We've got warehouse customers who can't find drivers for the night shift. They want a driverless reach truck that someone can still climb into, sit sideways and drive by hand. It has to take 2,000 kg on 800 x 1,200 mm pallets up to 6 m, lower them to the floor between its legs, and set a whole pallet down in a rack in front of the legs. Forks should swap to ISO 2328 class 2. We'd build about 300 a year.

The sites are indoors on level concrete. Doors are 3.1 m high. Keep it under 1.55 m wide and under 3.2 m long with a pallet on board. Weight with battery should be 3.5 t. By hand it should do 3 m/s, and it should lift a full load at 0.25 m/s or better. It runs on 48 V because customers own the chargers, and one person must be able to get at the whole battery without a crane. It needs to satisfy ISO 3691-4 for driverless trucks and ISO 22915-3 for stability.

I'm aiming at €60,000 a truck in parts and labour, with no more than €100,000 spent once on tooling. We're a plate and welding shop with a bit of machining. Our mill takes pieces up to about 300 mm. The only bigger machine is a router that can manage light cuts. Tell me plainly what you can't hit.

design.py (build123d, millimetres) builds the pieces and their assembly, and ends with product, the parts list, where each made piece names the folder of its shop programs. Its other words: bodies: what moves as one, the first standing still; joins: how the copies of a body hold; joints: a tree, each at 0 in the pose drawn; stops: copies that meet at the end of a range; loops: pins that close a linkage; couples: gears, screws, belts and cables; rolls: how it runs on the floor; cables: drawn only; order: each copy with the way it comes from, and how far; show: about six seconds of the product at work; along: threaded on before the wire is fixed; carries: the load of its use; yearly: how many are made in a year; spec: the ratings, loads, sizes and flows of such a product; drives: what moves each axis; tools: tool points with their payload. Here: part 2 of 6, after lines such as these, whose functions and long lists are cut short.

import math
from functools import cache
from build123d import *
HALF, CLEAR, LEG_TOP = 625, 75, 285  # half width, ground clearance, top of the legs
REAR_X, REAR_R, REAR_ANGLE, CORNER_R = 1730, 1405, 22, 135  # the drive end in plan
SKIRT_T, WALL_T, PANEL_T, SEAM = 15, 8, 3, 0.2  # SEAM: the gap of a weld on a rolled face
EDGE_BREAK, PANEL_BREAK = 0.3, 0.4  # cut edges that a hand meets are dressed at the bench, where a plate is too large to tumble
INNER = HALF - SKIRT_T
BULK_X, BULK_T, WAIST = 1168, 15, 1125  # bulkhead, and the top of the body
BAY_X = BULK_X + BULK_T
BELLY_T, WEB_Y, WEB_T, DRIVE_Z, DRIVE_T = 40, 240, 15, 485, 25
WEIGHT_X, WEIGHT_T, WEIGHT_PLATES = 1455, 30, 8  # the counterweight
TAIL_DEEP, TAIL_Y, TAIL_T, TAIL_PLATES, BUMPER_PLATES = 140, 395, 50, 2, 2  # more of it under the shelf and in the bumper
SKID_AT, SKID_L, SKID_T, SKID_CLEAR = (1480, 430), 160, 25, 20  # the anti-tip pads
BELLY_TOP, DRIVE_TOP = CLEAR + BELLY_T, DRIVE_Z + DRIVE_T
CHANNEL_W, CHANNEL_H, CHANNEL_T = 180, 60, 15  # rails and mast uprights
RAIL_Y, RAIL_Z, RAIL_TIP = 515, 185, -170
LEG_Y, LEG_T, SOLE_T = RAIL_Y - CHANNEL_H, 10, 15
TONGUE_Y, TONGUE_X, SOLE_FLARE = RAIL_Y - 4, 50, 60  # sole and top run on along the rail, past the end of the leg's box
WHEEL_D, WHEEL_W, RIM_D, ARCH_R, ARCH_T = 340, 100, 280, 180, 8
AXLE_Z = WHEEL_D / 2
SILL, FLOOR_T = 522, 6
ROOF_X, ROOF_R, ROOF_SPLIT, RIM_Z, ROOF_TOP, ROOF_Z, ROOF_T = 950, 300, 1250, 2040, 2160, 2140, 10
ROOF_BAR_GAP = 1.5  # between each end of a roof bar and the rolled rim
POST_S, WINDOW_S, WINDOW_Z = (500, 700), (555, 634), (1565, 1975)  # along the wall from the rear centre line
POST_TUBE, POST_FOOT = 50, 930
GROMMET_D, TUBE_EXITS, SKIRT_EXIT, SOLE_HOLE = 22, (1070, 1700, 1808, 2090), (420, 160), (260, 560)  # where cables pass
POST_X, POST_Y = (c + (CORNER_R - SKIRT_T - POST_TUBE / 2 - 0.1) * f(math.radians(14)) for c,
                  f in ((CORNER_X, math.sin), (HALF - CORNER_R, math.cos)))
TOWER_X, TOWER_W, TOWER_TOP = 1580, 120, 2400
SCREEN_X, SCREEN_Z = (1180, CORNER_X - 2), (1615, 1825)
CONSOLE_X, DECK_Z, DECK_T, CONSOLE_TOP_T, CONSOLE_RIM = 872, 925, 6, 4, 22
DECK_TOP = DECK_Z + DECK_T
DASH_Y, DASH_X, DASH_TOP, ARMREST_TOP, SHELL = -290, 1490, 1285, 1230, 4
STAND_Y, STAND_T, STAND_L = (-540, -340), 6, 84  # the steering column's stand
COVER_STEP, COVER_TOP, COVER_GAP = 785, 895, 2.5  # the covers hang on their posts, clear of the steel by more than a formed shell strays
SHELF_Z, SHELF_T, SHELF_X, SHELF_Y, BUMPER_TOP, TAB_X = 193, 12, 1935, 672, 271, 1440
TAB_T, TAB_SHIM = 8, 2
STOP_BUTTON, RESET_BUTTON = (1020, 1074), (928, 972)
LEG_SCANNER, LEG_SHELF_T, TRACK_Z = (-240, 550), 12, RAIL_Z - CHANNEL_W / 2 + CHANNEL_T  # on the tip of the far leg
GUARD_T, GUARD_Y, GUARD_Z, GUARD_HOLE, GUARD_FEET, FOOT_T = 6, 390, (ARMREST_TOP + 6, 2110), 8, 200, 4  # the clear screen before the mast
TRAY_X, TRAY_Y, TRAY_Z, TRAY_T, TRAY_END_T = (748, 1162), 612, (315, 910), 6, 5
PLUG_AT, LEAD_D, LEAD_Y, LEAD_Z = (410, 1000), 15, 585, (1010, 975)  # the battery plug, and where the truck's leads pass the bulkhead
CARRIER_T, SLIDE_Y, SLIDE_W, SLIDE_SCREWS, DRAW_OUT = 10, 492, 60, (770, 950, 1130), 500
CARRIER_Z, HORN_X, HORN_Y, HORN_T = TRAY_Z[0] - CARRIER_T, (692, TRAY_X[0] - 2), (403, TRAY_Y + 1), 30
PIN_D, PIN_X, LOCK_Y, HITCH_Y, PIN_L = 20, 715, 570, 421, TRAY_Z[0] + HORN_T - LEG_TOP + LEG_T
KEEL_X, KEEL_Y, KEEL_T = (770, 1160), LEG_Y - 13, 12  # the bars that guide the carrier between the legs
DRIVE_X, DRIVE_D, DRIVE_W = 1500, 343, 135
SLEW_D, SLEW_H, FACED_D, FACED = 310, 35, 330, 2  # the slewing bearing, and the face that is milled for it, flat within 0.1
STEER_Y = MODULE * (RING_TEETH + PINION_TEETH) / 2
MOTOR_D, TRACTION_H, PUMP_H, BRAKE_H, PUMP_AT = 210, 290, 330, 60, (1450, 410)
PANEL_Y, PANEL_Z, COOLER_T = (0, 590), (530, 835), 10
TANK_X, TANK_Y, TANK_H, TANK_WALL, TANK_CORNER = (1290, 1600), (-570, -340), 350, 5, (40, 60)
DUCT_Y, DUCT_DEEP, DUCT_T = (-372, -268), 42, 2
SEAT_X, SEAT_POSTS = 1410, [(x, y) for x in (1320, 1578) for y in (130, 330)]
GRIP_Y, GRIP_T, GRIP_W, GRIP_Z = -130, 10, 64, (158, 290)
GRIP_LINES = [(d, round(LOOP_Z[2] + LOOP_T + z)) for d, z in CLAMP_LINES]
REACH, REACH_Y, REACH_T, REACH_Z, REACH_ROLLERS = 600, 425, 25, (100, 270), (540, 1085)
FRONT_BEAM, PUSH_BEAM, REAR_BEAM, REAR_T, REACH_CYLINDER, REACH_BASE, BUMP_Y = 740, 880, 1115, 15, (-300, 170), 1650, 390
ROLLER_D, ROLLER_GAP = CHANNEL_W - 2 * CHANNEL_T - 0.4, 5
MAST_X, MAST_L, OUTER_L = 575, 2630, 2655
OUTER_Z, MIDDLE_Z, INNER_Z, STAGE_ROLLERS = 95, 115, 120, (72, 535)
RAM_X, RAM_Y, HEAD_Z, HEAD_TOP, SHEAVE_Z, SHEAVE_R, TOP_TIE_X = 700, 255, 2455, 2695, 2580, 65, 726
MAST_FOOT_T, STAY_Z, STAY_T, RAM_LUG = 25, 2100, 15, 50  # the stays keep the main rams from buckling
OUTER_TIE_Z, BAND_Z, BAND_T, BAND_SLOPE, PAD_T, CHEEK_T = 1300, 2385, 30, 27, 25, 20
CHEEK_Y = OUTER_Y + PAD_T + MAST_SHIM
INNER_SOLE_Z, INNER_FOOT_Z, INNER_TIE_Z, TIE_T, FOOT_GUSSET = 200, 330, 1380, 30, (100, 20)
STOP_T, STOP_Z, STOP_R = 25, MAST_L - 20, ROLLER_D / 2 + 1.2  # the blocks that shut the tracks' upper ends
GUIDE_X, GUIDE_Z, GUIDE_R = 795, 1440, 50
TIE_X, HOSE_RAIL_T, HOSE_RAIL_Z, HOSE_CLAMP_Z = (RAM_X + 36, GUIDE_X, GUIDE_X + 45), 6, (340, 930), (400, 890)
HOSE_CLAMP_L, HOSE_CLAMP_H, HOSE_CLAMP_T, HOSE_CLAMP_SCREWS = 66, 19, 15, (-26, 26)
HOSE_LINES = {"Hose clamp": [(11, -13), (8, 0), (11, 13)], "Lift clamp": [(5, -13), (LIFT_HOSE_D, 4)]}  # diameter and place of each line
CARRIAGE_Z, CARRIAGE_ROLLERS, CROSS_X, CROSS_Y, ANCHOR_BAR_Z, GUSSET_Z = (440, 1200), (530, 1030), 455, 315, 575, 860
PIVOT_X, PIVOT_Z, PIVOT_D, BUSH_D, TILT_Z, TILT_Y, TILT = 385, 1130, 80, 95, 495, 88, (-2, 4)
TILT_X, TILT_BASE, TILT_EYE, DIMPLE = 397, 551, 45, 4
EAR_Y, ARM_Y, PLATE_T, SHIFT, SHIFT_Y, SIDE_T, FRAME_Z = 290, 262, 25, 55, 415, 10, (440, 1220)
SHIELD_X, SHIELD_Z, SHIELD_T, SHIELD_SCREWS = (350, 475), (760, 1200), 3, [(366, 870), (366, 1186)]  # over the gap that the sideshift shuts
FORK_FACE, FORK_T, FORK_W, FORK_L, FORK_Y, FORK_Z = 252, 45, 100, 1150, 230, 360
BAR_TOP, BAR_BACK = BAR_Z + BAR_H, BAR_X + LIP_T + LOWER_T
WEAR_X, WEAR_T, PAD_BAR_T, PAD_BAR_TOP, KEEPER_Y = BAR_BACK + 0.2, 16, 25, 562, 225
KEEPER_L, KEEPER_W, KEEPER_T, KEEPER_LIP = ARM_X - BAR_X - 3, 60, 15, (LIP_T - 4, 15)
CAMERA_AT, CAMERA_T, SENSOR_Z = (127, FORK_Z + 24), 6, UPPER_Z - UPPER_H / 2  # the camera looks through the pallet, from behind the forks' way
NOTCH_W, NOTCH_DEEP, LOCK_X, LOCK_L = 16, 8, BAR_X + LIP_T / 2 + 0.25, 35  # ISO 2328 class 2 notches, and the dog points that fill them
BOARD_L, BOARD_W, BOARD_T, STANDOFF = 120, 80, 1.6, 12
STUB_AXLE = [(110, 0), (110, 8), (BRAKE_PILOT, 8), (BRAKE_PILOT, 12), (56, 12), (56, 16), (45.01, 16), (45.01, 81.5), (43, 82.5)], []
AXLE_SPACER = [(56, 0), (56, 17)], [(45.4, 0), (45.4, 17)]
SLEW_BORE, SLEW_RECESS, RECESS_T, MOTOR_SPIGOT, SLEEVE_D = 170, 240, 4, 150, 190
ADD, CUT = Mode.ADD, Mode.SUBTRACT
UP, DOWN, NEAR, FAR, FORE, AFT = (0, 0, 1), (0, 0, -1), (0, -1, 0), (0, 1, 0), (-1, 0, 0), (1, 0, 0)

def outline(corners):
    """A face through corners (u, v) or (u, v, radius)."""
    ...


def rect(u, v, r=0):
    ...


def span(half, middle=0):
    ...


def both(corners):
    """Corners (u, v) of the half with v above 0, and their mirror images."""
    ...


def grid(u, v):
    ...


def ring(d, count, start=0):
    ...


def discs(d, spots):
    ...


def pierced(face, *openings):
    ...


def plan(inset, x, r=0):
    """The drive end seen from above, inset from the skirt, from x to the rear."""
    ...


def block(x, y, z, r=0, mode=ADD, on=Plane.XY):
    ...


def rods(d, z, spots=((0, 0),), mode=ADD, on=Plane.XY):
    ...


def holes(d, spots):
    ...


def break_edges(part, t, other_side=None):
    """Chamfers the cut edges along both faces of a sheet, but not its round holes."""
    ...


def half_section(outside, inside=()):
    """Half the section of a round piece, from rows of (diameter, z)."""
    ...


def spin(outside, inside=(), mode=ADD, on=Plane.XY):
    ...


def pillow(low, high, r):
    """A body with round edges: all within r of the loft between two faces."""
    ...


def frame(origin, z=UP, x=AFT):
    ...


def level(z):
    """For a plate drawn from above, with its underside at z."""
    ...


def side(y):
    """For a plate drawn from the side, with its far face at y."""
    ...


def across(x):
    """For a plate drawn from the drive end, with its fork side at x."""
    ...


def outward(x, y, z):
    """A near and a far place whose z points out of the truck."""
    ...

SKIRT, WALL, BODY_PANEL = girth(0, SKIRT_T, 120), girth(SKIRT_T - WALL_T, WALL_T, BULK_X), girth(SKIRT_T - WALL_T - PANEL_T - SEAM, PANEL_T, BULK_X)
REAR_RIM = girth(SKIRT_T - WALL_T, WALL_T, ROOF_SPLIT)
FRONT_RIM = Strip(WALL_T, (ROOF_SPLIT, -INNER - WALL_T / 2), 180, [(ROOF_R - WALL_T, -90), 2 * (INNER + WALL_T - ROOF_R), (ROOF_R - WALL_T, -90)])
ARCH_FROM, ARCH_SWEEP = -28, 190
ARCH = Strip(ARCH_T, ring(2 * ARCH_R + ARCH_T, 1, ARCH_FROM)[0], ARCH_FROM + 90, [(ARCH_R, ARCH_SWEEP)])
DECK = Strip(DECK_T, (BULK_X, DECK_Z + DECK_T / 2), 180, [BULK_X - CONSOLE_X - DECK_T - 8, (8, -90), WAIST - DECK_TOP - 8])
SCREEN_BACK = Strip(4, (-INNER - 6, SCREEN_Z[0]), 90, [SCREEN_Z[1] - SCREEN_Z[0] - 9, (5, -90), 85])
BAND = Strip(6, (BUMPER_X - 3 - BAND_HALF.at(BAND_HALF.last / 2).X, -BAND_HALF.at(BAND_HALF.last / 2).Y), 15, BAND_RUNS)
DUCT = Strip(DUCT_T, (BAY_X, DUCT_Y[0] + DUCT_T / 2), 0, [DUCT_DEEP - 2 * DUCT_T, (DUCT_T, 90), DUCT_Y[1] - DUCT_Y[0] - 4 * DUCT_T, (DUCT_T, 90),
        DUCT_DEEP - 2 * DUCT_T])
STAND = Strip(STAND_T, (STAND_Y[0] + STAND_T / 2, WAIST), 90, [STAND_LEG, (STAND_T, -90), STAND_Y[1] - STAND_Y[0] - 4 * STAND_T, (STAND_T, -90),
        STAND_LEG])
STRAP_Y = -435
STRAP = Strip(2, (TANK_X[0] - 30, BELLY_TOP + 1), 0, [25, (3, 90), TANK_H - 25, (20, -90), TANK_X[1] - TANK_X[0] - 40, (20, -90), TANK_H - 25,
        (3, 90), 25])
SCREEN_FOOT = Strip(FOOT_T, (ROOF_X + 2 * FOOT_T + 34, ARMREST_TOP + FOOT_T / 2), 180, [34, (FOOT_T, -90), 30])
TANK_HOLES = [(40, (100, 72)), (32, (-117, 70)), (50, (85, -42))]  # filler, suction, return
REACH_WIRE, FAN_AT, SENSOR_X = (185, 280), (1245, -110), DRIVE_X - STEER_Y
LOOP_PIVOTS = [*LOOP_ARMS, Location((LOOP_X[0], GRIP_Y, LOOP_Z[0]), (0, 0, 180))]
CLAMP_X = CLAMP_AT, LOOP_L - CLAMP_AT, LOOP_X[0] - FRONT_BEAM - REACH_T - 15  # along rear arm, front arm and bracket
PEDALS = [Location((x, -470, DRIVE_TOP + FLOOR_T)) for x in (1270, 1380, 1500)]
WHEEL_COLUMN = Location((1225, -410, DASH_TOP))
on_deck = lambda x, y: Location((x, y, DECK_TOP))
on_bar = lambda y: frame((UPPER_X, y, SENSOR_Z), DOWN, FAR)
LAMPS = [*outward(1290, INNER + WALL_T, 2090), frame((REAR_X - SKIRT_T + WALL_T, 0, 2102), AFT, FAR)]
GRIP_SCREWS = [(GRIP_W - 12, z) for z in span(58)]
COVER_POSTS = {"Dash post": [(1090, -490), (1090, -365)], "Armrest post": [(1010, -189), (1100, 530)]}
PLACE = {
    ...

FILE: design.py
    **dict.fromkeys(("Fork", "Fork sensor"), [side(y + FORK_W / 2) for y in span(FORK_Y)]),
    "Fork lock": [Location((LOCK_X, y, BAR_TOP - NOTCH_DEEP)) for y in span(FORK_Y)],
    "Camera bracket": [across(BAR_BACK)],
    "Pallet camera": [frame((BAR_BACK, *CAMERA_AT), FORE, NEAR)],
    "Carriage box": [on_bar(0) * Rot(0, 0, 90)],
    "Tilt sensor": [on_bar(-150)],
}
PLACE["Cover washer"] = [on_deck(*p) * level(top - DECK_TOP) for name, top in (("Dash post", DASH_TOP), ("Armrest post", ARMREST_TOP))
                         for p in COVER_POSTS[name]]
PLACE["Cover washer"] += [across(BAY_X + GRIP_T) * Pos(GRIP_Y + way * y, sum(GRIP_Z) / 2 + z) for way in (1, -1) for y, z in GRIP_SCREWS]
GUARD_SCREWS = [(y, RIM_Z + 35) for y in (-250, 0, 250)] + [(y, GUARD_Z[0] + 20) for y in span(GUARD_FEET)]
PLACE["Cover washer"] += [frame((ROOF_X - GUARD_T, y, z), FORE, FAR) for y, z in GUARD_SCREWS]
ARMREST_SWITCHES = "Key switch", "Mode switch", "Direction switch", "Horn button"
PLACE["Ring nut"] = [at * level(-6 - (SHELL if at.position.Z > WAIST else WALL_T)) for name in ("Stop button", "Reset button", *ARMREST_SWITCHES)
                     for at in PLACE[name]]

# ---------------------------------------------------------------- screws

EARS, PAIR, SQUARE = [(-40, 0), (40, 0)], [(-20, 0), (20, 0)], grid(35, 35)  # patterns of small bought units
MOTOR_EARS, SLEW_OUTER, SLEW_INNER, BRAKE_SCREWS, PUMP_SCREWS = ring(244, 4, 45), ring(280, 8, 22.5), ring(200, 6, 30), ring(150, 3), [(-52, 0),
        (52, 0)]
STEER_SCREWS, INVERTER_SCREWS, FAN_SCREWS, FLANGE_SCREWS, TILT_SCREWS = grid(45, 45), grid(66, 101), grid(41, 41), grid(40, 40), grid(34, 34)
RAM_SCREWS, PIN_SCREWS, BLOCK_SCREWS = [(0, -53), (0, 53)], [(-30, 0), (30, 0)], [(-100, 0), (100, 0)]
DRUM_SCREWS = [(x, RAIL_Z - AXLE_Z + z) for x, z in [(-90, 0), (90, 0), *grid(78, 40)]]
STOP_SCREWS, SENSOR_SCREWS, SWITCH_SCREWS, CLAMP_SCREWS = [(x, STOP_Z) for x in span(54)], [(0, -46), (0, 46)], [(14, -9), (14, 9)], span(9)
PLUG_LEADS, LAMP_SCREWS = [(16, 0), (-16, 0)], [(0, -18), (0, 18)]
SMALL_BOX, LARGE_BOX, SCREEN_SCREWS, VALVE_SCREWS = [(0, -62), (0, 62)], grid(70, 100), grid(140, 85), [(-72, 0), (72, 0)]
PANEL_SCREWS = [(PANEL_Y[0] + 20, 815), (300, 815), (PANEL_Y[1] - 15, 815), (PANEL_Y[1] - 15, 545)]
MAST_BOLTS, BUMPER_BOLTS = [(x, z) for x in span(45, MAST_X) for z in (315, 385)], [(TAB_X + 28, z) for z in (128, 168)]
FLOOR_SCREWS = [(1250, -592), (1440, -592), (1250, -205), (1400, -205)]
WEAR_SCREWS, KEEPER_SCREWS = [(y, 505) for y in (-200, 0, 200)], [(KEEPER_L - PAD_BAR_T / 2, y) for y in span(16)]
STOP_X = REACH_ROLLERS[0] - REACH - ROLLER_D / 2 - 9
FORK_TOP = BAR_TOP + 25


def over(name, spots, z):
    """Seats of screws that go down through a piece's own z."""
    return [at * Pos(*spot, z) for at in PLACE[name] for spot in spots]


def under(name, spots, z):
    """Seats of screws that come up into a piece."""
    return [seat * Rot(180, 0, 0) for seat in over(name, spots, z)]


# Screws of wheels, steering, pulleys, rams and mast go in with threadlocker; M20 bolts are of class 10.9, at 600 N m.
FIX = {
    "reach stop": ("Screw M12x16", [p * Rot(180, 0, 0) for p in outward(STOP_X, RAIL_Y - CHANNEL_T, RAIL_Z)]),
    "wheel brake": ("Screw M12x16", over("Wheel brake", DRUM_SCREWS, 4)),
    "axle": ("Bolt M16x30", over("End washer", [(0, 0)], 6)),
    "slewing inner": ("Screw M10x60", over("Slewing inner", SLEW_INNER, 19)),
    "slewing outer": ("Screw M12x45", over("Slewing outer", SLEW_OUTER, SLEW_H + DRIVE_T - FACED)),
    "traction motor": ("Screw M10x35", over("Traction stator", MOTOR_EARS, 15)),
    "pump motor": ("Screw M10x35", over("Pump stator", MOTOR_EARS, 15)),
    "pump": ("Screw M10x30", over("Gear pump", PUMP_SCREWS, 15)),
    "parking brake": ("Screw M6x70", over("Parking brake", BRAKE_SCREWS, BRAKE_H)),
    "steering motor": ("Screw M8x25", over("Steering motor", STEER_SCREWS, 10)),
    "pinion": ("Screw M10x20", [PLACE["Large washer"][0] * Rot(180, 0, 0)]),
    "guide": ("Screw M10x20", [PLACE["Large washer"][1] * level(2.5)]),
    "hose pulley": ("Screw M10x20", [p * level(2.5) for p in PLACE["Large washer"][2:]]),
    "steering sensor": ("Screw M5x12", over("Steering sensor", SENSOR_SCREWS, 4)),
    "fan": ("Screw M5x35", over("Cooling fan", FAN_SCREWS, 25)),
    "cooling plate": ("Screw M8x20", over("Cooling plate", PANEL_SCREWS, COOLER_T)),
    "inverter": ("Screw M6x16", over("Inverter", INVERTER_SCREWS, 8)),
    "steering controller": ("Screw M5x12", over("Steering controller", SMALL_BOX, 4)),
    "fuse": ("Screw M5x10", over("Main fuse", EARS, 4)),
    "safety module": ("Screw M5x12", over("Safety module", SMALL_BOX, 4)),
    "contactor": ("Screw M5x12", over("Contactor", EARS, 4)),
    "fuse box": ("Screw M5x12", over("Fuse box", EARS, 4)),
    "plug": ("Screw M5x10", over("Battery plug", EARS, 4)),
    "valve block": ("Screw M8x20", over("Valve block", BLOCK_SCREWS, 8)),
    "brake actuator": ("Screw M8x20", over("Brake actuator", VALVE_SCREWS, 8)),
    "horn": ("Screw M5x12", over("Horn", EARS, 4)),
    "strap": ("Bolt M8x16", [Location((x, STRAP_Y, BELLY_TOP + 2)) for x in (TANK_X[0] - 18, TANK_X[1] + 18)]),
    "ledge": ("Button screw M8x20", over("Floor plate", FLOOR_SCREWS[:2], FLOOR_T)),
    "floor": ("Button screw M8x20", over("Floor plate", FLOOR_SCREWS[2:], FLOOR_T)),
    "pedal": ("Screw M5x10", over("Pedal base", [(0, -95), (0, 95)], 4)),
    "seat": ("Screw M10x30", over("Seat post", [(0, 0)], COVER_TOP - DRIVE_TOP + 6)),
    "converter": ("Screw M5x10", over("Converter", SMALL_BOX, 4)),
    "safety controller": ("Screw M5x10", over("Safety controller", SMALL_BOX, 4)),
    "computer": ("Screw M5x10", over("Navigation computer", LARGE_BOX, 4)),
    "truck controller": ("Screw M5x10", over("Truck controller", LARGE_BOX, 4)),
    "board": ("Screw M3x6", over("Standoff", [(0, 0)], STANDOFF + BOARD_T)),
    "dash": ("Button screw M6x16", over("Cover washer", [(0, 0)], 1.6)[:2]),
    "armrest": ("Button screw M6x16", over("Cover washer", [(0, 0)], 1.6)[2:4]),
    "grip": ("Screw M6x20", over("Cover washer", [(0, 0)], 1.6)[4:8]),
    "screen top": ("Button screw M6x16", over("Cover washer", [(0, 0)], 1.6)[8:11]),
    "screen bottom": ("Button screw M6x16", over("Cover washer", [(0, 0)], 1.6)[11:]),
    "screen foot": ("Screw M5x10", [frame((ROOF_X + 28, y, ARMREST_TOP - SHELL), DOWN) for y in span(GUARD_FEET)]),
    "column": ("Screw M5x20", under("Steering column", grid(25, 25), -SHELL - STAND_T)),
    "display": ("Screw M5x16", under("Display", PAIR, -SHELL)),
    "joystick": ("Screw M5x16", under("Joystick", PAIR, -SHELL)),
    "arm pad": ("Screw M5x16", under("Arm pad", SMALL_BOX, -SHELL)),
    "bumper": ("Bolt M12x25", [p for x, z in BUMPER_BOLTS for p in outward(x, HALF + TAB_SHIM + TAB_T, z)]),
    "scanner": ("Screw M5x20", under("Safety scanner", SQUARE, -SHELF_T)[:8]),
    "leg scanner": ("Screw M5x20", under("Safety scanner", SQUARE, -LEG_SHELF_T)[8:]),
    "screen": ("Screw M5x12", under("Screen", SCREEN_SCREWS, -4)),
    "signal tower": ("Screw M5x16", under("Signal tower", PAIR, -4)),
    "projector": ("Screw M6x16", under("Projector foot", LAMP_SCREWS, -WALL_T)),
    "lidar": ("Screw M5x12", over("Navigation lidar", grid(45, 45), 4)),
    "obstacle camera": ("Screw M5x10", over("Obstacle camera", EARS, 4)),
    "beacon": ("Screw M5x20", under("Beacon", PAIR, -ROOF_T)),
    "carrier": ("Flat screw M8x25", [Location((x, y, TRAY_Z[0])) for x in SLIDE_SCREWS for y in span(SLIDE_Y)]),
    "battery switch": ("Screw M5x20", over("Battery switch", SWITCH_SCREWS, 12)),
    **{job: ("Screw M5x25", [at * Pos(x, y) * Rot(180, 0, 0) for y in CLAMP_SCREWS])
       for job, at, x in zip(("rear clamp", "front clamp", "carriage clamp"), LOOP_PIVOTS, CLAMP_X)},
    **{job: ("Screw M12x40", over("Mast stop", STOP_SCREWS, STOP_T + CHANNEL_T)[4 * k:4 * k + 4]) for k, job in enumerate(("middle stop", "inner stop"))},
    "guide plate": ("Screw M8x25", over("Guide plate", [(GUIDE_X, OUTER_TIE_Z + TIE_T / 2)], 10)),
    "hose keeper": ("Bolt M8x50", over("Guide plate", [(GUIDE_X, GUIDE_Z + 72)], 10)),
    "hose rail": ("Screw M6x16", [frame((TIE_X[0] - HOSE_RAIL_T, 0, OUTER_TIE_Z + TIE_T / 2), FORE, FAR)]),
    **{job: ("Screw M5x25", [at * frame((x, HOSE_CLAMP_H, HOSE_CLAMP_T / 2), FAR) for name in HOSE_LINES for at in PLACE[name][which]
                             for x in HOSE_CLAMP_SCREWS])
       for job, which in (("rail clamp", slice(2)), ("tie clamp", slice(2, 3)), ("bracket clamp", slice(3, 4)), ("cross clamp", slice(4, 5)))},
    "reach cylinder": ("Screw M12x35", over("Reach barrel", FLANGE_SCREWS, REACH_BASE - BULK_X + 20)),
    "mast": ("Bolt M20x45", [p for x, z in MAST_BOLTS for p in outward(x, CHEEK_Y + CHEEK_T, z)]),
    "main ram": ("Screw M10x30", over("Main barrel", RAM_SCREWS, 15)),
    "ram stay": ("Screw M10x30", under("Main barrel", [(RAM_LUG, 0)], STAY_Z - OUTER_Z)),
    "free ram": ("Screw M10x30", over("Free barrel", RAM_SCREWS, 15)),
    "ram head": ("Screw M12x45", [Location((RAM_X, y, HEAD_Z + TIE_T)) for y in span(RAM_Y)]),
    "crosshead": ("Screw M12x45", over("Crosshead", [(0, 0)], TIE_T)),
    "sheave pin": ("Screw M8x20", over("Sheave pin", PIN_SCREWS, 8)),
    "head pin": ("Screw M8x20", over("Head pin", PIN_SCREWS, 8)),
    **{job: ("Screw M5x12", over("Wire encoder", EARS, 4)[2 * k:2 * k + 2]) for k,
       job in enumerate(("reach encoder", "main encoder", "free encoder", "shift encoder"))},
    "carriage box": ("Screw M5x12", over("Carriage box", SMALL_BOX, 4)),
    "tilt sensor": ("Screw M5x12", over("Tilt sensor", EARS, 4)),
    "tilt cylinder": ("Screw M10x30", over("Tilt barrel", TILT_SCREWS, TILT_BASE - CROSS_X + 12)),
    "carriage valve": ("Screw M8x20", over("Carriage valve", VALVE_SCREWS, 8)),
    "tilt pin": ("Set screw M8x10", [Location((TILT_X, y, TILT_Z + TILT_EYE / 2)) for y in span(TILT_Y)]),
    "pivot": ("Set screw M12x25", [Location((PIVOT_X, y, PIVOT_Z + PIVOT_D / 2 - DIMPLE + 25)) for y in span(ARM_Y + PLATE_T / 2)]),
    "wear pad": ("Screw M6x35", over("Pad bar", WEAR_SCREWS, PAD_BAR_T)),
    "keeper": ("Screw M10x35", over("Keeper", KEEPER_SCREWS, KEEPER_T)),
    "shift rod": ("Bolt M20x60", over("Rod cap", [(0, 0)], 8)),
    "shield": ("Button screw M6x16", [p for x, z in SHIELD_SCREWS for p in outward(x, SHIFT_Y + SIDE_T + SHIELD_T, z)]),
    "pallet camera": ("Screw M5x10", over("Pallet camera", [(-62, 0), (62, 0)], 4)),
}
for screw_name, seats in FIX.values():
    PLACE.setdefault(screw_name, []).extend(seats)


def local(piece, places):
    """The origins of these places in a piece's own coordinates."""
    return [(PLACE[piece][0].inverse() * at).position for at in places]


def spots(piece, *jobs):
    """Where the screws of these jobs meet a flat piece."""
    return sorted({(round(p.X, 3), round(p.Y, 3)) for job in jobs for p in local(piece, FIX[job][1])})


def stations(strip, piece, *jobs):
    """Where they meet the blank of a folded piece."""
    return [strip.station(p) for job in jobs for p in local(piece, FIX[job][1])]


# ---------------------------------------------------------------- chassis

WEB_END = REAR_X - REAR_R + math.floor(math.sqrt((REAR_R - SKIRT_T) ** 2 - (WEB_Y + WEB_T) ** 2))
HOSE_PORT, LOOM_PORT = (span(40, GRIP_Y), (178, 262)), ((DUCT_Y[0] + 6, DUCT_Y[1] - 6), (955, 1015))
PIPE_AT, SWITCH_LEAD = (560, 235), 36  # where pipes and leads run in the legs


def channel_face():
    w, t = CHANNEL_W / 2, CHANNEL_T
    return outline([(-w, 0), (w, 0), (w, CHANNEL_H), (w - t, CHANNEL_H), (w - t, t), (t - w, t), (t - w, CHANNEL_H), (-w, CHANNEL_H)])


def web_holes(d, centres):
    """Holes through a channel's web, at (x, z)."""
    rods(d, (-CHANNEL_T, 0), centres, CUT, Plane.XZ)


RAIL_THREADS = [(0, STOP_X - RAIL_TIP)] + [(RAIL_Z - AXLE_Z - z, x - RAIL_TIP) for x, z in DRUM_SCREWS]


@cache
def make_reach_rail():
    with BuildPart() as part:
        extrude(channel_face(), BULK_X - RAIL_TIP)
        web_holes(12, RAIL_THREADS)
    return part.part


def make_belly_plate():
    with BuildPart() as part:
        extrude(plan(SKIRT_T + SEAM, BAY_X), BELLY_T)
        block((DRIVE_X - 215, REAR_X + 300), span(215), (0, BELLY_T), 210, CUT)  # room for the drive wheel to swing
        break_edges(part, BELLY_T)
        holes(8, spots("Belly plate", "strap"))
    return part.part


def make_bulkhead():
    with BuildPart() as part:
        block(span(INNER), (CLEAR, WAIST), (0, BULK_T))
        for y, z in (HOSE_PORT, LOOM_PORT):
            block(y, z, (0, BULK_T), 10, CUT)
        break_edges(part, BULK_T)
        holes(70, [REACH_CYLINDER])
        holes(GROMMET_D, [(LEAD_Y, z) for z in LEAD_Z])
        holes(24, [(y, PIPE_AT[1]) for y in span(PIPE_AT[0])] + [REACH_WIRE])  # brake pipes, wire of the reach encoder
        holes(30, [(y, TUBE_EXITS[0]) for y in span(round(POST_Y) - 7)])  # cables to the guard
        holes(12, spots("Bulkhead", "reach cylinder") + [(y, RAIL_Z) for y in span(BUMP_Y)])
        holes(8, spots("Bulkhead", "cooling plate", "valve block"))
        holes(6, spots("Bulkhead", "grip"))
        holes(5, spots("Bulkhead", "reach encoder", "safety module"))
    return part.part


def make_leg_tie():
    with BuildPart() as part:
        block((FRONT_BEAM + REACH_T + 10, BULK_X), span(LEG_Y), (0, SOLE_T))
        block((FRONT_BEAM + REACH_T + 60, BULK_X - 43), span(380), (0, SOLE_T), 25, CUT)
        break_edges(part, SOLE_T)
    return part.part


def make_leg_shelf():
    x, y = LEG_SCANNER
    with BuildPart() as part:  # flush with the track, so that the reach carriage rolls in over it
        extrude(outline([(RAIL_TIP, LEG_Y + 5), (RAIL_TIP, RAIL_Y), (x + 58, RAIL_Y + 12), (x + 58, y + 58, 12), (x - 58, y + 58, 20),
                         (x - 58, y - 58, 20), (x + 5, y - 58, 20), (x + 40, LEG_Y + 5, 20)]), LEG_SHELF_T)
        holes(5.5, spots("Leg shelf", "leg scanner"))
        holes(24, [LEG_SCANNER])
    return part.part


@cache
def make_counterweight():
    with BuildPart() as part:  # with the weights at the tail it gives the load chart its stability
        extrude(plan(SKIRT_T + 2, WEIGHT_X), WEIGHT_T)
        block((BULK_X, REAR_X), (-HALF, WEB_Y + WEB_T), (0, WEIGHT_T), mode=CUT)
        block((1600, REAR_X), (382, 428), (0, WEIGHT_T), 10, CUT)  # scanner lead
    return part.part


@cache
def make_tail_weight():
    with BuildPart() as part:  # welded to the skirt; the shelf and its bumper lie on it
        extrude(plan(-TAIL_DEEP, BULK_X), TAIL_T)
        block((BULK_X, SHELF_X), span(TAIL_Y), (0, TAIL_T), mode=Mode.INTERSECT)
        extrude(plan(-SEAM, BULK_X), TAIL_T, mode=CUT)
        break_edges(part, TAIL_T)
    return part.part


@cache
def make_anti_tip_pad():
    with BuildPart() as part:  # it meets the floor at 3 degrees of heel, and stays clear of it until the drive tyre is worn out
        extrude(outline([(v, u, r) for u, v, r in both([(SKID_CLEAR, SKID_L / 2 - 40, 30), (CLEAR, SKID_L / 2, 0)])]), SKID_T)
    return part.part


@cache
def make_cable_grip():
    with BuildPart() as part:  # two halves shut the bulkhead's port round the lines to the mast
        block((0, GRIP_W), span((GRIP_Z[1] - GRIP_Z[0]) / 2), (0, GRIP_T), 2)
        for d, z in GRIP_LINES:
            holes(d, [(0, z - sum(GRIP_Z) / 2)])
        holes(8, GRIP_SCREWS)
    return part.part


@cache
def make_leg_sole():
    x = ARCH_R + ARCH_T + 2
    with BuildPart() as part:  # its tongue backs the rail's flange under the front roller, and flares into the box
        extrude(outline([(RAIL_TIP, LEG_Y), (BULK_X, LEG_Y), (BULK_X, INNER), (x, INNER), (x, TONGUE_Y, SOLE_FLARE), (RAIL_TIP, TONGUE_Y)]), SOLE_T)
        break_edges(part, SOLE_T)
        holes(GROMMET_D, [SOLE_HOLE])  # the scanner's lead
    return part.part


@cache
def make_leg_top():
    x = round(math.sqrt((ARCH_R + ARCH_T) ** 2 - (LEG_TOP - LEG_T - AXLE_Z) ** 2), 1) + SEAM
    with BuildPart() as part:
        extrude(outline([(TONGUE_X, LEG_Y, 15), (BULK_X, LEG_Y), (BULK_X, INNER), (x, INNER), (x, TONGUE_Y, 3), (TONGUE_X, TONGUE_Y, 15)]), LEG_T)
        block((KEEL_X[0] - DRAW_OUT - 70, KEEL_X[0] - DRAW_OUT), (KEEL_Y, LEG_Y), (0, LEG_T))  # stops the drawn battery
        break_edges(part, LEG_T)
        holes(PIN_D + 1, [(PIN_X, LOCK_Y)])
        switch = PLACE["Battery switch"][1].position
        holes(5, [(switch.X + x, switch.Y + y) for x, y in SWITCH_SCREWS])
        holes(10, [(switch.X + SWITCH_LEAD, switch.Y)])
    return part.part


def arch_blank(way):
    """Wide where it stands on the rail, narrow beside it; notched for the brake pipe, and drawn back from the sole. way: 1 near, -1 far."""
    s = lambda angle: ARCH.last * (angle - ARCH_FROM) / ARCH_SWEEP
    foot = lambda z: math.degrees(math.asin((z + 0.05 - AXLE_Z) / ARCH_R))
    pipe, a, b = (s(27), s(33)), s(foot(LEG_TOP)), s(180 - foot(LEG_TOP - LEG_T))
    return outline([(u, way * y) for u, y in [(0, RAIL_Y + 35), (s(-20), RAIL_Y + 35), (s(-6), RAIL_Y), (pipe[0], RAIL_Y), (pipe[0], RAIL_Y + 12),
                                              (pipe[1], RAIL_Y + 12), (pipe[1], RAIL_Y), (a, RAIL_Y), (a, LEG_Y), (b, LEG_Y), (b, RAIL_Y),
                                              (ARCH.last, RAIL_Y), (ARCH.last, HALF), (0, HALF)]])


@cache
def make_near_arch():
    with BuildPart() as part:
        add(ARCH.formed(arch_blank(1)))
        break_edges(part, ARCH_T)
    return part.part


def make_far_arch():
    with BuildPart() as part:
        mirror(make_near_arch(), Plane.XY)
    return part.part


def skirt_blank(way):
    """Leg side, corner and half the rear. way: 1 near, -1 far."""
    s = lambda x: way * (SKIRT.first + x - 120)
    face = outline([(s(120), CLEAR), (0, CLEAR), (0, LEG_TOP), (s(120), LEG_TOP)])
    return pierced(face, *discs(2 * (ARCH_R + ARCH_T + SEAM), [(s(0), AXLE_Z)]), *discs(12, [(s(x), z) for x, z in BUMPER_BOLTS]),
                   *discs(GROMMET_D, [(-SKIRT_EXIT[0] * way, SKIRT_EXIT[1])]))

@cache
def make_near_skirt():
    with BuildPart() as part:
        add(SKIRT.formed(skirt_blank(1)))
        break_edges(part, SKIRT_T)
    return part.part


def make_far_skirt():
    with BuildPart() as part:
        mirror(make_near_skirt(), Plane.XZ)
    return part.part


@cache
def make_drive_web():
    with BuildPart() as part:
        block((BAY_X, WEB_END), (BELLY_TOP, DRIVE_Z), (0, WEB_T))
        block((BAY_X + 15, BAY_X + 125), (BELLY_TOP + 30, DRIVE_Z - 13), (0, WEB_T), 12, CUT)  # hoses
        holes(8, spots("Drive web", "brake actuator"))
        holes(5, spots("Drive web", "horn"))
    return part.part


def make_drive_plate():
    with BuildPart() as part:
        extrude(plan(SKIRT_T + SEAM, BAY_X), DRIVE_T)
        block((BULK_X, REAR_X), (-HALF, -WEB_Y - WEB_T - 15), (0, DRIVE_T), mode=CUT)
        holes(SLEEVE_D + 2, [(DRIVE_X, 0)])
        holes(MOTOR_SPIGOT + 1, [PUMP_AT])
        block((PUMP_AT[0] - 150, PUMP_AT[0] + 140), span(55, PUMP_AT[1]), (0, DRIVE_T), 25, CUT)  # the pump lifts out with its hoses on
        holes(72, [(DRIVE_X, STEER_Y)])  # the steering motor is shifted to set the backlash
        holes(70, [(SENSOR_X, 0)])
        holes(84, [FAN_AT])
        block((BULK_X, 1250), (-48, -12), (0, DRIVE_T), 12, CUT)  # leads of the safety module
        block((1235, 1300), (140, 230), (0, DRIVE_T), 15, CUT)  # cables
        holes(13.5, spots("Drive plate", "slewing outer"))
        holes(10, spots("Drive plate", "traction motor", "pump motor"))
        holes(8, spots("Drive plate", "steering motor") + FLOOR_SCREWS[2:])
        holes(5, spots("Drive plate", "steering sensor", "fan"))
        rods(FACED_D, (0, FACED), [(DRIVE_X, 0)], CUT)  # the slewing bearing's seat
    return part.part


def make_floor_ledge():
    with BuildPart() as part:
        extrude(outline([(BAY_X, -INNER), (1480, -INNER), (1480, 36 - INNER), (BAY_X + 60, 36 - INNER, 15), (BAY_X + 60, DUCT_Y[0] - 4),
                         (BAY_X, DUCT_Y[0] - 4)]), 20)
        holes(8, FLOOR_SCREWS[:2])
    return part.part


def make_floor_plate():
    with BuildPart() as part:
        extrude(plan(SKIRT_T + 2, BAY_X + DUCT_DEEP + 2), FLOOR_T)
        extrude(outline([(BULK_X, -180), (1590, -180, 60), (REAR_X + 20, -60), (REAR_X + 20, HALF), (BULK_X, HALF)]), FLOOR_T, mode=CUT)
        holes(9, FLOOR_SCREWS)
        holes(5, spots("Floor plate", "pedal"))
        holes(16, [(p.position.X, p.position.Y - 70) for p in PEDALS])
    return part.part


def duct_blank():
    return rect((0, DUCT.last), (DRIVE_TOP + 2, WAIST - DECK_T))


def make_cable_duct():
    with BuildPart() as part:
        add(DUCT.formed(duct_blank()))
    return part.part


def wall_blank():
    a, b = POST_S[0], WALL.last
    return outline([(-b, LEG_TOP), (b, LEG_TOP), (b, WAIST), (a, WAIST), (a, 1050, 60), (340, 965, 250), (-70, SILL, 250), (-a, SILL, 30),
                    (-a, WAIST), (-b, WAIST)])


def make_body_wall():
    with BuildPart() as part:
        add(WALL.formed(wall_blank()))
        break_edges(part, WALL_T)
    return part.part


def panel_blank():
    b = BODY_PANEL.last
    return outline([(-b, LEG_TOP + 2), (b, LEG_TOP + 2), (b, WAIST), (920, WAIST, 250), (690, 945, 200), (690, 790, 90), (420, 650, 300),
                    (50, 522, 1000),
                    (-690, 466, 190), (-690, 945, 200), (-920, WAIST, 250), (-b, WAIST)])


def make_body_panel():
    with BuildPart() as part:
        add(BODY_PANEL.formed(panel_blank()))
        break_edges(part, PANEL_T, PANEL_BREAK)
    return part.part


def post_blank(way):
    s = lambda pair: sorted(-way * v for v in pair)
    return pierced(rect(s((POST_S[0], WALL.last - SCREEN_X[1] + BULK_X)), (WAIST, RIM_Z)), rect(s(WINDOW_S), WINDOW_Z, 15))


@cache
def make_near_post():
    with BuildPart() as part:
        add(WALL.formed(post_blank(1)))
        break_edges(part, WALL_T)
    return part.part


def make_far_post():
    with BuildPart() as part:
        mirror(make_near_post(), Plane.XZ)
    return part.part


@cache
def make_post_tube():
    with BuildPart() as part:
        rods(POST_TUBE, (0, ROOF_Z - POST_FOOT))
        rods(POST_TUBE - 8, (0, ROOF_Z - POST_FOOT), mode=CUT)
        rods(GROMMET_D, (-POST_TUBE / 2, 0), [(0, z - POST_FOOT) for z in TUBE_EXITS], CUT, Plane.YZ)
    return part.part


def rear_rim_blank():
    a, b = POST_S[0], REAR_RIM.last
    face = outline([(-b, RIM_Z), (-a, RIM_Z, 100), (0, RIM_Z + 28, 4000), (a, RIM_Z, 100), (b, RIM_Z), (b, ROOF_TOP), (-b, ROOF_TOP)])
    lamps = [(way * (b - p.position.X + ROOF_SPLIT) if way else 0, p.position.Z) for way, p in zip((-1, 1, 0), LAMPS)]
    return pierced(face, *discs(6.6, [(s, z + dz) for s, z in lamps for _, dz in LAMP_SCREWS]), *discs(12, lamps))


def make_rear_rim():
    with BuildPart() as part:
        add(REAR_RIM.formed(rear_rim_blank()))
        break_edges(part, WALL_T)
    return part.part


def front_rim_blank():
    b = FRONT_RIM.last
    face = outline([(0, RIM_Z), (b, RIM_Z), (b, ROOF_TOP), (b - 400, ROOF_TOP - 8, 1000), (400, ROOF_TOP - 8, 1000), (0, ROOF_TOP)])
    return pierced(face, *discs(6, stations(FRONT_RIM, "Front rim", "screen top")))


def make_front_rim():
    with BuildPart() as part:
        add(FRONT_RIM.formed(front_rim_blank()))
        break_edges(part, WALL_T)
    return part.part


def make_roof_plate():
    with BuildPart() as part:
        extrude(plan(SKIRT_T + SEAM, ROOF_X + WALL_T + SEAM, ROOF_R - WALL_T - SEAM), ROOF_T)
        for x, half in ((1015, 400), (1125, 510), (1235, 550), (1350, 550)):
            block((x, x + 75), span(half), (0, ROOF_T), 30, CUT)
        break_edges(part, ROOF_T)
        holes(60, [(TOWER_X, 0)])
        holes(5.5, spots("Roof plate", "beacon"))
        holes(12, [tuple(PLACE["Beacon"][0].position)[:2]])
    return part.part


@cache
def make_roof_bar():
    with BuildPart() as part:
        block(span(INNER - ROOF_BAR_GAP), (ROOF_Z - 70, ROOF_Z), (0, 10))
        break_edges(part, 10)
        holes(36, [(y, ROOF_Z - 40) for y in span(560)])
    return part.part


TOWER_HOLES = PLACE["Obstacle camera"][0].position.Z - ROOF_Z - ROOF_T


def make_sensor_tower():
    with BuildPart() as part:
        block(span(TOWER_W / 2), span(TOWER_W / 2), (0, TOWER_TOP - ROOF_Z - ROOF_T), 10)
        block(span(TOWER_W / 2 - 5), span(TOWER_W / 2 - 5), (0, TOWER_TOP - ROOF_Z - ROOF_T), 5, CUT)
        rods(5, (0, TOWER_W / 2), [(y, TOWER_HOLES) for y, _ in EARS], CUT, Plane.YZ)
        rods(16, (0, TOWER_W / 2), [(0, TOWER_HOLES)], CUT, Plane.YZ)
    return part.part


def make_tower_cap():
    with BuildPart() as part:
        block(span(TOWER_W / 2 + 8), span(TOWER_W / 2 + 8), (0, 8), 12)
        holes(30, [(0, 0)])
        holes(5, spots("Tower cap", "lidar"))
    return part.part


def screen_blank():
    cable = SCREEN_BACK.station(local("Screen bracket", PLACE["Signal tower"])[0])
    return pierced(rect((0, SCREEN_BACK.last), SCREEN_X), *discs(5.5, stations(SCREEN_BACK, "Screen bracket", "screen", "signal tower")),
                   *discs(12, [cable]))


def make_screen_bracket():
    with BuildPart() as part:
        add(SCREEN_BACK.formed(screen_blank()))
        break_edges(part, SCREEN_BACK.t)
    return part.part


def deck_blank():
    units = stations(DECK, "Console tray", "converter", "safety controller", "computer", "truck controller", "plug", "fuse")
    leads = [DECK.station(at) for at in local("Console tray", over("Battery plug", PLUG_LEADS, 0))]
    return pierced(rect((0, DECK.last), span(INNER)), *discs(5, units), *discs(3, stations(DECK, "Console tray", "board")), *discs(22, leads))


def make_console_tray():
    with BuildPart() as part:
        add(DECK.formed(deck_blank()))
        break_edges(part, DECK_T)
    return part.part


@cache
def make_console_side():
    with BuildPart() as part:
        extrude(outline([(CONSOLE_X, DECK_Z, 14), (BULK_X, DECK_Z), (BULK_X, WAIST), (CONSOLE_X, WAIST)]), WALL_T)
        break_edges(part, WALL_T)
        holes(22.4, [STOP_BUTTON, RESET_BUTTON])  # panel holes of 22 mm controls
    return part.part


def make_console_top():
    with BuildPart() as part:  # closes the corners that the two covers leave open
        block((CONSOLE_X + DECK_T, BULK_X), span(INNER), (0, CONSOLE_TOP_T))
        for y in ((-INNER, DASH_Y), (DASH_Y, INNER)):
            block((CONSOLE_X + DECK_T + CONSOLE_RIM, BAY_X + CONSOLE_RIM), (y[0] + CONSOLE_RIM, y[1] - CONSOLE_RIM), (0, CONSOLE_TOP_T), 15, CUT)
    return part.part


def make_dash_shelf():
    with BuildPart() as part:
        extrude(outline([(BAY_X, -INNER), (DASH_X, -INNER), (DASH_X, DASH_Y, 50), (BAY_X + 110, DASH_Y), (BAY_X + 60, DUCT_Y[1], 20),
                         (BAY_X, DUCT_Y[1])]), DECK_T)
        break_edges(part, DECK_T)
        holes(12, spots("Dash shelf", "column"))  # for the column's screws and their key
    return part.part


def stand_blank():
    cable = STAND.station(local("Column stand", [WHEEL_COLUMN])[0])
    return pierced(rect((0, STAND.last), span(STAND_L / 2, cable[1])), *discs(5.5, stations(STAND, "Column stand", "column")), *discs(16, [cable]))


def make_column_stand():
    with BuildPart() as part:
        add(STAND.formed(stand_blank()))
    return part.part


def make_mast_screen():
    low, high = GUARD_Z
    with BuildPart() as part:  # it steps up over the dash
        extrude(outline([(-GUARD_Y, DASH_TOP + 7, 20), (DASH_Y + 15, DASH_TOP + 7, 20), (DASH_Y + 15, low, 20), (GUARD_Y, low, 20), (GUARD_Y, high, 20),
                         (-GUARD_Y, high, 20)]), GUARD_T)
        holes(GUARD_HOLE, GUARD_SCREWS)
    return part.part


def screen_foot_blank():
    near = lambda job: stations(SCREEN_FOOT, "Screen foot", job)[:1]
    return pierced(rect((0, SCREEN_FOOT.last), span(15), 4), *discs(5, near("screen foot")), *discs(6, near("screen bottom")))


@cache
def make_screen_foot():
    with BuildPart() as part:
        add(SCREEN_FOOT.formed(screen_foot_blank()))
    return part.part


# Bar, neck, length, thread and its depth; the neck passes the cover, so that the screw clamps steel
POSTS = {"Seat post": (30, 20, COVER_TOP - DRIVE_TOP, 10, 28), "Dash post": (18, 11, DASH_TOP - DECK_TOP, 6, 18),
         "Armrest post": (18, 11, ARMREST_TOP - DECK_TOP, 6, 18)}


def blind_thread(d, depth, z, way=-1, at=(0, 0), on=Plane.XY):
    """A tapped hole from the face at z, with the room that the drill leaves under it."""
    pitch = {5: 0.8, 6: 1, 8: 1.25, 10: 1.5, 12: 1.75, 16: 2}[d]
    core = {5: 4.2, 6: 5, 8: 6.8, 10: 8.5, 12: 10.2, 16: 14}[d]
    rows = [(0, 0), (d, 0), (d, depth), (core, depth), (core, depth + 2 * pitch), (0, depth + 2 * pitch + 0.3 * core)]
    revolve(on * Pos(*at) * (Plane.XZ * outline([(w / 2, z + way * h) for w, h in rows])), Axis(on.from_local_coords((*at, 0)), on.z_dir), mode=CUT)


@cache
def make_post(name):
    d, neck, length, thread, depth = POSTS[name]
    with BuildPart() as part:
        spin([(d, 0), (d, length - SHELL), (neck, length - SHELL), (neck, length)])
        blind_thread(thread, depth, length)
    return part.part


def make_seat_post():
    return make_post("Seat post")


def make_dash_post():
    return make_post("Dash post")


def make_armrest_post():
    return make_post("Armrest post")


# ---------------------------------------------------------------- bumper

def make_scanner_shelf():
    with BuildPart() as part:
        extrude(outline(both([(TAB_X, HALF + 14), (1620, SHELF_Y, 200), (SHELF_X - 40, SHELF_Y, 60), (SHELF_X, SHELF_Y - 90, 80)])), SHELF_T)
        extrude(plan(-TAB_SHIM, BULK_X), SHELF_T, mode=CUT)
        break_edges(part, SHELF_T)
        holes(5.5, spots("Scanner shelf", "scanner"))
    return part.part


def band_blank():
    return rect((0, BAND.last), (SHELF_Z + SHELF_T, BUMPER_TOP - 6))


def make_bumper_band():
    with BuildPart() as part:
        add(BAND.formed(band_blank()))
        break_edges(part, BAND.t)
    return part.part


def bumper_face(left, a, b):
    """What the band shuts off between s = a and b, up to a line so far to the left of its middle."""
    legs = [leg for leg in BAND.legs if leg[0] + leg[1] > a and leg[0] < b]
    marks = [a, *(leg[0] for leg in legs[1:]), b]
    rows = [[BAND.at(s, 0, left) for s in (p, (p + q) / 2, q)] for p, q in zip(marks, marks[1:])]
    last, first = rows[-1][2], rows[0][0]
    edges = [Edge.make_three_point_arc(*row) if leg[5] else Edge.make_line(row[0], row[2]) for leg, row in zip(legs, rows)]
    return Face(Wire(edges + Wire.make_polygon([last, last + Vector(-40, -40), first + Vector(-40, 40), first], close=False).edges()))


def make_bumper_top():
    with BuildPart() as part:
        extrude(bumper_face(-BAND.t / 2, 0, BAND.last), 6, UP)
        extrude(plan(-TAB_SHIM, BULK_X), 6, mode=CUT)
        break_edges(part, 6)
    return part.part


@cache
def make_bumper_weight():
    with BuildPart() as part:
        extrude(bumper_face(BAND.t / 2 + 1, 60, BAND.last - 60), WEIGHT_T, UP)
        extrude(plan(-TAB_SHIM - 1, BULK_X), WEIGHT_T, mode=CUT)
    return part.part


@cache
def make_bumper_tab():
    with BuildPart() as part:
        extrude(outline([(TAB_X, 105, 10), (TAB_X + 70, 105, 10), (TAB_X + 170, SHELF_Z - 12), (TAB_X + 170, SHELF_Z), (TAB_X, SHELF_Z)]), TAB_T)
        holes(13.5, BUMPER_BOLTS)
    return part.part


@cache
def make_bumper_shim():
    x, (low, high) = BUMPER_BOLTS[0][0], (z for _, z in BUMPER_BOLTS)
    with BuildPart() as part:  # picked from 1 to 4 thick
        block(span(22, x), (low - 20, high + 20), (0, TAB_SHIM), 5)
        holes(14, BUMPER_BOLTS)
    return part.part


@cache
def make_shelf_gusset():
    with BuildPart() as part:
        extrude(outline([(0, 0), (0, -100), (20, -100), (195, -12), (195, 0)]), 8)
    return part.part


# ---------------------------------------------------------------- formed covers and tank

def dash_body(inset):
    """A long dome: a wide radius toward the mast, a slope toward the post."""
    r, foot = 50, WAIST - 70
    profile = lambda y: Plane.XZ.offset(-y) * outline([(CONSOLE_X + r - 4, foot), (DASH_X - r + 4, foot), (DASH_X - r - 6, DASH_TOP - r - 55),
            (1290, DASH_TOP - r), (CONSOLE_X + r + 8, DASH_TOP - r, 100)])
    core = Solid.extrude(profile(-HALF), (0, HALF, 0))
    core = core.split(Plane((0, -INNER - WALL_T + r + 1, WAIST), z_dir=(0, 1, -0.3))).split(Plane((0, DASH_Y - r, WAIST), z_dir=(0, -1, -0.08)))
    return core.offset_3d(None, r - inset, kind=Kind.ARC)


def armrest_body(inset):
    r = 35
    low = Pos(0, 0, WAIST - 60) * rect((CONSOLE_X + r - 15, BAY_X - r + 4), (DASH_Y + r, INNER + WALL_T - r + 8))
    high = Pos(0, 0, ARMREST_TOP - r) * rect((CONSOLE_X + r + 45, BAY_X - r - 4), (DASH_Y + r + 8, INNER + WALL_T - r - 16))
    return pillow(low, high, r - inset)


def motor_cover_body(inset):
    """Two tiers round the traction motor, with a scoop for the driver's heel; bulkhead and wall close the other sides."""
    def tier(corners, top):
        foot = outline(corners).outer_wire()
        head = foot.offset_2d((DRIVE_TOP - 60 - top) * math.tan(math.radians(3)), Kind.INTERSECTION)
        return Solid.make_loft([Pos(0, 0, DRIVE_TOP - 60) * foot, Pos(0, 0, top) * head], ruled=True)

    lower = tier([(1060, -148), (1575, -148), (1679, -60), (1673, 140), (1620, 400), (1384, 715), (1060, 715)], COVER_STEP - 30)
    upper = tier([(1100, -108), (1528, -108), (1650, 8), (1655, 140), (1605, 390), (1385, 680), (1100, 680)], COVER_TOP - 35)
    scoop = Pos(1720, -145, COVER_STEP + 5) * Rot(0, 0, -40) * Solid.make_sphere(136)
    tiers = (lower - scoop).solid().offset_3d(None, 30 - inset, kind=Kind.ARC), upper.offset_3d(None, 35 - inset, kind=Kind.ARC)
    body = tiers[0].fuse(tiers[1]).solid()
    return body.fillet(8 + inset, new_edges(*tiers, combined=body).filter_by_position(Axis.Z, COVER_STEP - 10,
            COVER_STEP + 1).sort_by(SortBy.LENGTH)[-1:])


def top_holes(top, rows):
    for d, centres in rows:
        rods(d, (top - SHELL - 1, top + 1), centres, CUT)


middles = lambda *names: [tuple(p.position)[:2] for name in names for p in PLACE[name]]
DASH_HOLES = [(13, COVER_POSTS["Dash post"]), (5.5, spots("Dash cover", "column", "display")), (16, middles("Steering column", "Display"))]
ARMREST_HOLES = [(13, COVER_POSTS["Armrest post"]), (5.5, spots("Armrest cover", "joystick", "arm pad", "screen foot")),
                 (16, middles("Joystick")), (22.5, middles("Stop button", *ARMREST_SWITCHES)[2:])]
LEAD_DROPS = [(x, INNER - LEAD_D / 2 - 0.5) for x in (1264, 1240)]  # the battery's leads go down the wall
COVER_HOLES = [(22, SEAT_POSTS), (25, [(SEAT_X, 230)]), (LEAD_D + 5, LEAD_DROPS)]
COVER_BOX = (BAY_X + 1, REAR_X), (-HALF, INNER - 1), (DRIVE_TOP + COVER_GAP, COVER_TOP + 1)


def make_dash_cover():
    with BuildPart() as part:
        add(dash_body(0))
        add(dash_body(SHELL), mode=CUT)
        split(bisect_by=Plane.XY.offset(WAIST + COVER_GAP))
        top_holes(DASH_TOP, DASH_HOLES)
    return part.part


def make_armrest_cover():
    with BuildPart() as part:
        add(armrest_body(0))
        add(armrest_body(SHELL), mode=CUT)
        split(bisect_by=Plane.XY.offset(WAIST + COVER_GAP))
        top_holes(ARMREST_TOP, ARMREST_HOLES)
    return part.part


def make_motor_cover():
    with BuildPart() as part:  # it unscrews with the seat
        add(motor_cover_body(0))
        add(motor_cover_body(SHELL), mode=CUT)
        block(*COVER_BOX, mode=Mode.INTERSECT)
        top_holes(COVER_TOP, COVER_HOLES)
    return part.part


def tank_body(inset):
    """Its outer rear corner is cut off to clear the skirt."""
    r, x, y = 22, (TANK_X[1] - TANK_X[0]) / 2, (TANK_Y[1] - TANK_Y[0]) / 2
    core = outline([(r - x, r - y), (x - r - TANK_CORNER[0], r - y), (x - r, r - y + TANK_CORNER[1]), (x - r, y - r), (r - x, y - r)])
    return pillow(Pos(0, 0, r) * core, Pos(0, 0, TANK_H - r) * core, r - inset)


def make_oil_tank():
    with BuildPart() as part:  # it holds 22 l; of a filling of 20 l the rams take 12
        add(tank_body(0))
        add(tank_body(TANK_WALL), mode=CUT)
        for d, spot in TANK_HOLES:
            rods(d, (TANK_H - 2 * TANK_WALL, TANK_H), [spot], CUT)
    return part.part


@cache
def make_tank_stop():
    with BuildPart() as part:
        extrude(outline([(TANK_X[0] + 30, BELLY_TOP), (TANK_X[1] - 70, BELLY_TOP), (TANK_X[1] - 80, BELLY_TOP + 45, 10),
                         (TANK_X[0] + 40, BELLY_TOP + 45, 10)]), 5)
    return part.part


def strap_blank():
    return pierced(rect((0, STRAP.last), span(20)), *discs(9, stations(STRAP, "Tank strap", "strap")))


def make_tank_strap():
    with BuildPart() as part:
        add(STRAP.formed(strap_blank()))
    return part.part


def make_cooling_plate():
    with BuildPart() as part:
        block(PANEL_Y, PANEL_Z, (0, COOLER_T), 8)
        holes(9, PANEL_SCREWS)
        holes(6, spots("Cooling plate", "inverter"))
        holes(5, spots("Cooling plate", "steering controller", "fuse box", "contactor"))
    return part.part


def make_interface_board():
    with BuildPart() as part:
        block(span(BOARD_L / 2), span(BOARD_W / 2), (0, BOARD_T))
        holes(3.2, spots("Interface board", "board"))
    return part.part


# ---------------------------------------------------------------- battery

@cache
def make_carrier_slide():
    with BuildPart() as part:
        block((HORN_X[0] + 8, TRAY_X[1]), span(SLIDE_W / 2), (0, CARRIER_Z - LEG_TOP), 10)
        holes(8, [(x, 0) for x in SLIDE_SCREWS])
    return part.part


SINK_D = 2.24 * 8  # ISO 10642 M8


def make_battery_carrier():
    with BuildPart() as part:
        extrude(outline(both([(HORN_X[1], HORN_Y[0]), (HORN_X[0], HORN_Y[0], 5), (HORN_X[0], HORN_Y[1], 5), (BULK_X, HORN_Y[1])])), CARRIER_T)
        block((TRAY_X[0] + 70, TRAY_X[1] - 70), span(430), (0, CARRIER_T), 40, CUT)
        break_edges(part, CARRIER_T)
        holes(PIN_D + 0.5, [(PIN_X, at) for y in (LOCK_Y, HITCH_Y) for at in span(y)])
        with Locations(*[(*spot, CARRIER_T) for spot in spots("Battery carrier", "carrier")]):
            CounterSinkHole(4.5, SINK_D / 2, counter_sink_angle=90)
    return part.part


@cache
def make_carrier_horn():
    with BuildPart() as part:  # it guides the pin, and stops the tray, which the console keeps from lifting over it
        block(HORN_X, HORN_Y, (0, HORN_T), 5)
        holes(PIN_D + 0.5, [(PIN_X, y) for y in (LOCK_Y, HITCH_Y)])
    return part.part


@cache
def make_carrier_guide():
    with BuildPart() as part:
        block(KEEL_X, (LEG_TOP - LEG_T - 2, CARRIER_Z), (0, KEEL_T))
    return part.part


@cache
def make_carrier_cheek():
    with BuildPart() as part:
        extrude(outline([(728, LEG_TOP + 5), (940, LEG_TOP + 5), (940, TRAY_Z[0]), (795, 393, 40), (728, 393, 5)]), 8)
    return part.part


TRAY_INSIDE = span(TRAY_Y - TRAY_END_T)


def make_tray_floor():
    with BuildPart() as part:
        block((TRAY_X[0] + TRAY_T, TRAY_X[1] - TRAY_T), TRAY_INSIDE, (0, TRAY_T))
    return part.part


def make_tray_front():
    with BuildPart() as part:
        block(TRAY_INSIDE, TRAY_Z, (0, TRAY_T))
        break_edges(part, TRAY_T)
    return part.part


def make_tray_back():
    with BuildPart() as part:
        block(TRAY_INSIDE, TRAY_Z, (0, TRAY_T))
    return part.part


@cache
def make_tray_end():
    with BuildPart() as part:
        block(TRAY_X, TRAY_Z, (0, TRAY_END_T), 3)
        holes(35, [(x, TRAY_Z[1] - 45) for x in span(87, sum(TRAY_X) / 2)])  # lifting eyes
        break_edges(part, TRAY_END_T)
    return part.part


# ---------------------------------------------------------------- wheels and steering

def turned(rows):
    with BuildPart() as part:
        revolve(half_section(*rows), Axis.Z)
    return part.part


AXLE_THREAD, GUIDE_THREAD = (16, 28), (10, 21)


@cache
def make_stub_axle():
    with BuildPart() as part:
        spin(*STUB_AXLE)
        blind_thread(*AXLE_THREAD, STUB_AXLE[0][-1][1])
    return part.part


@cache
def make_axle_spacer():
    return turned(AXLE_SPACER)
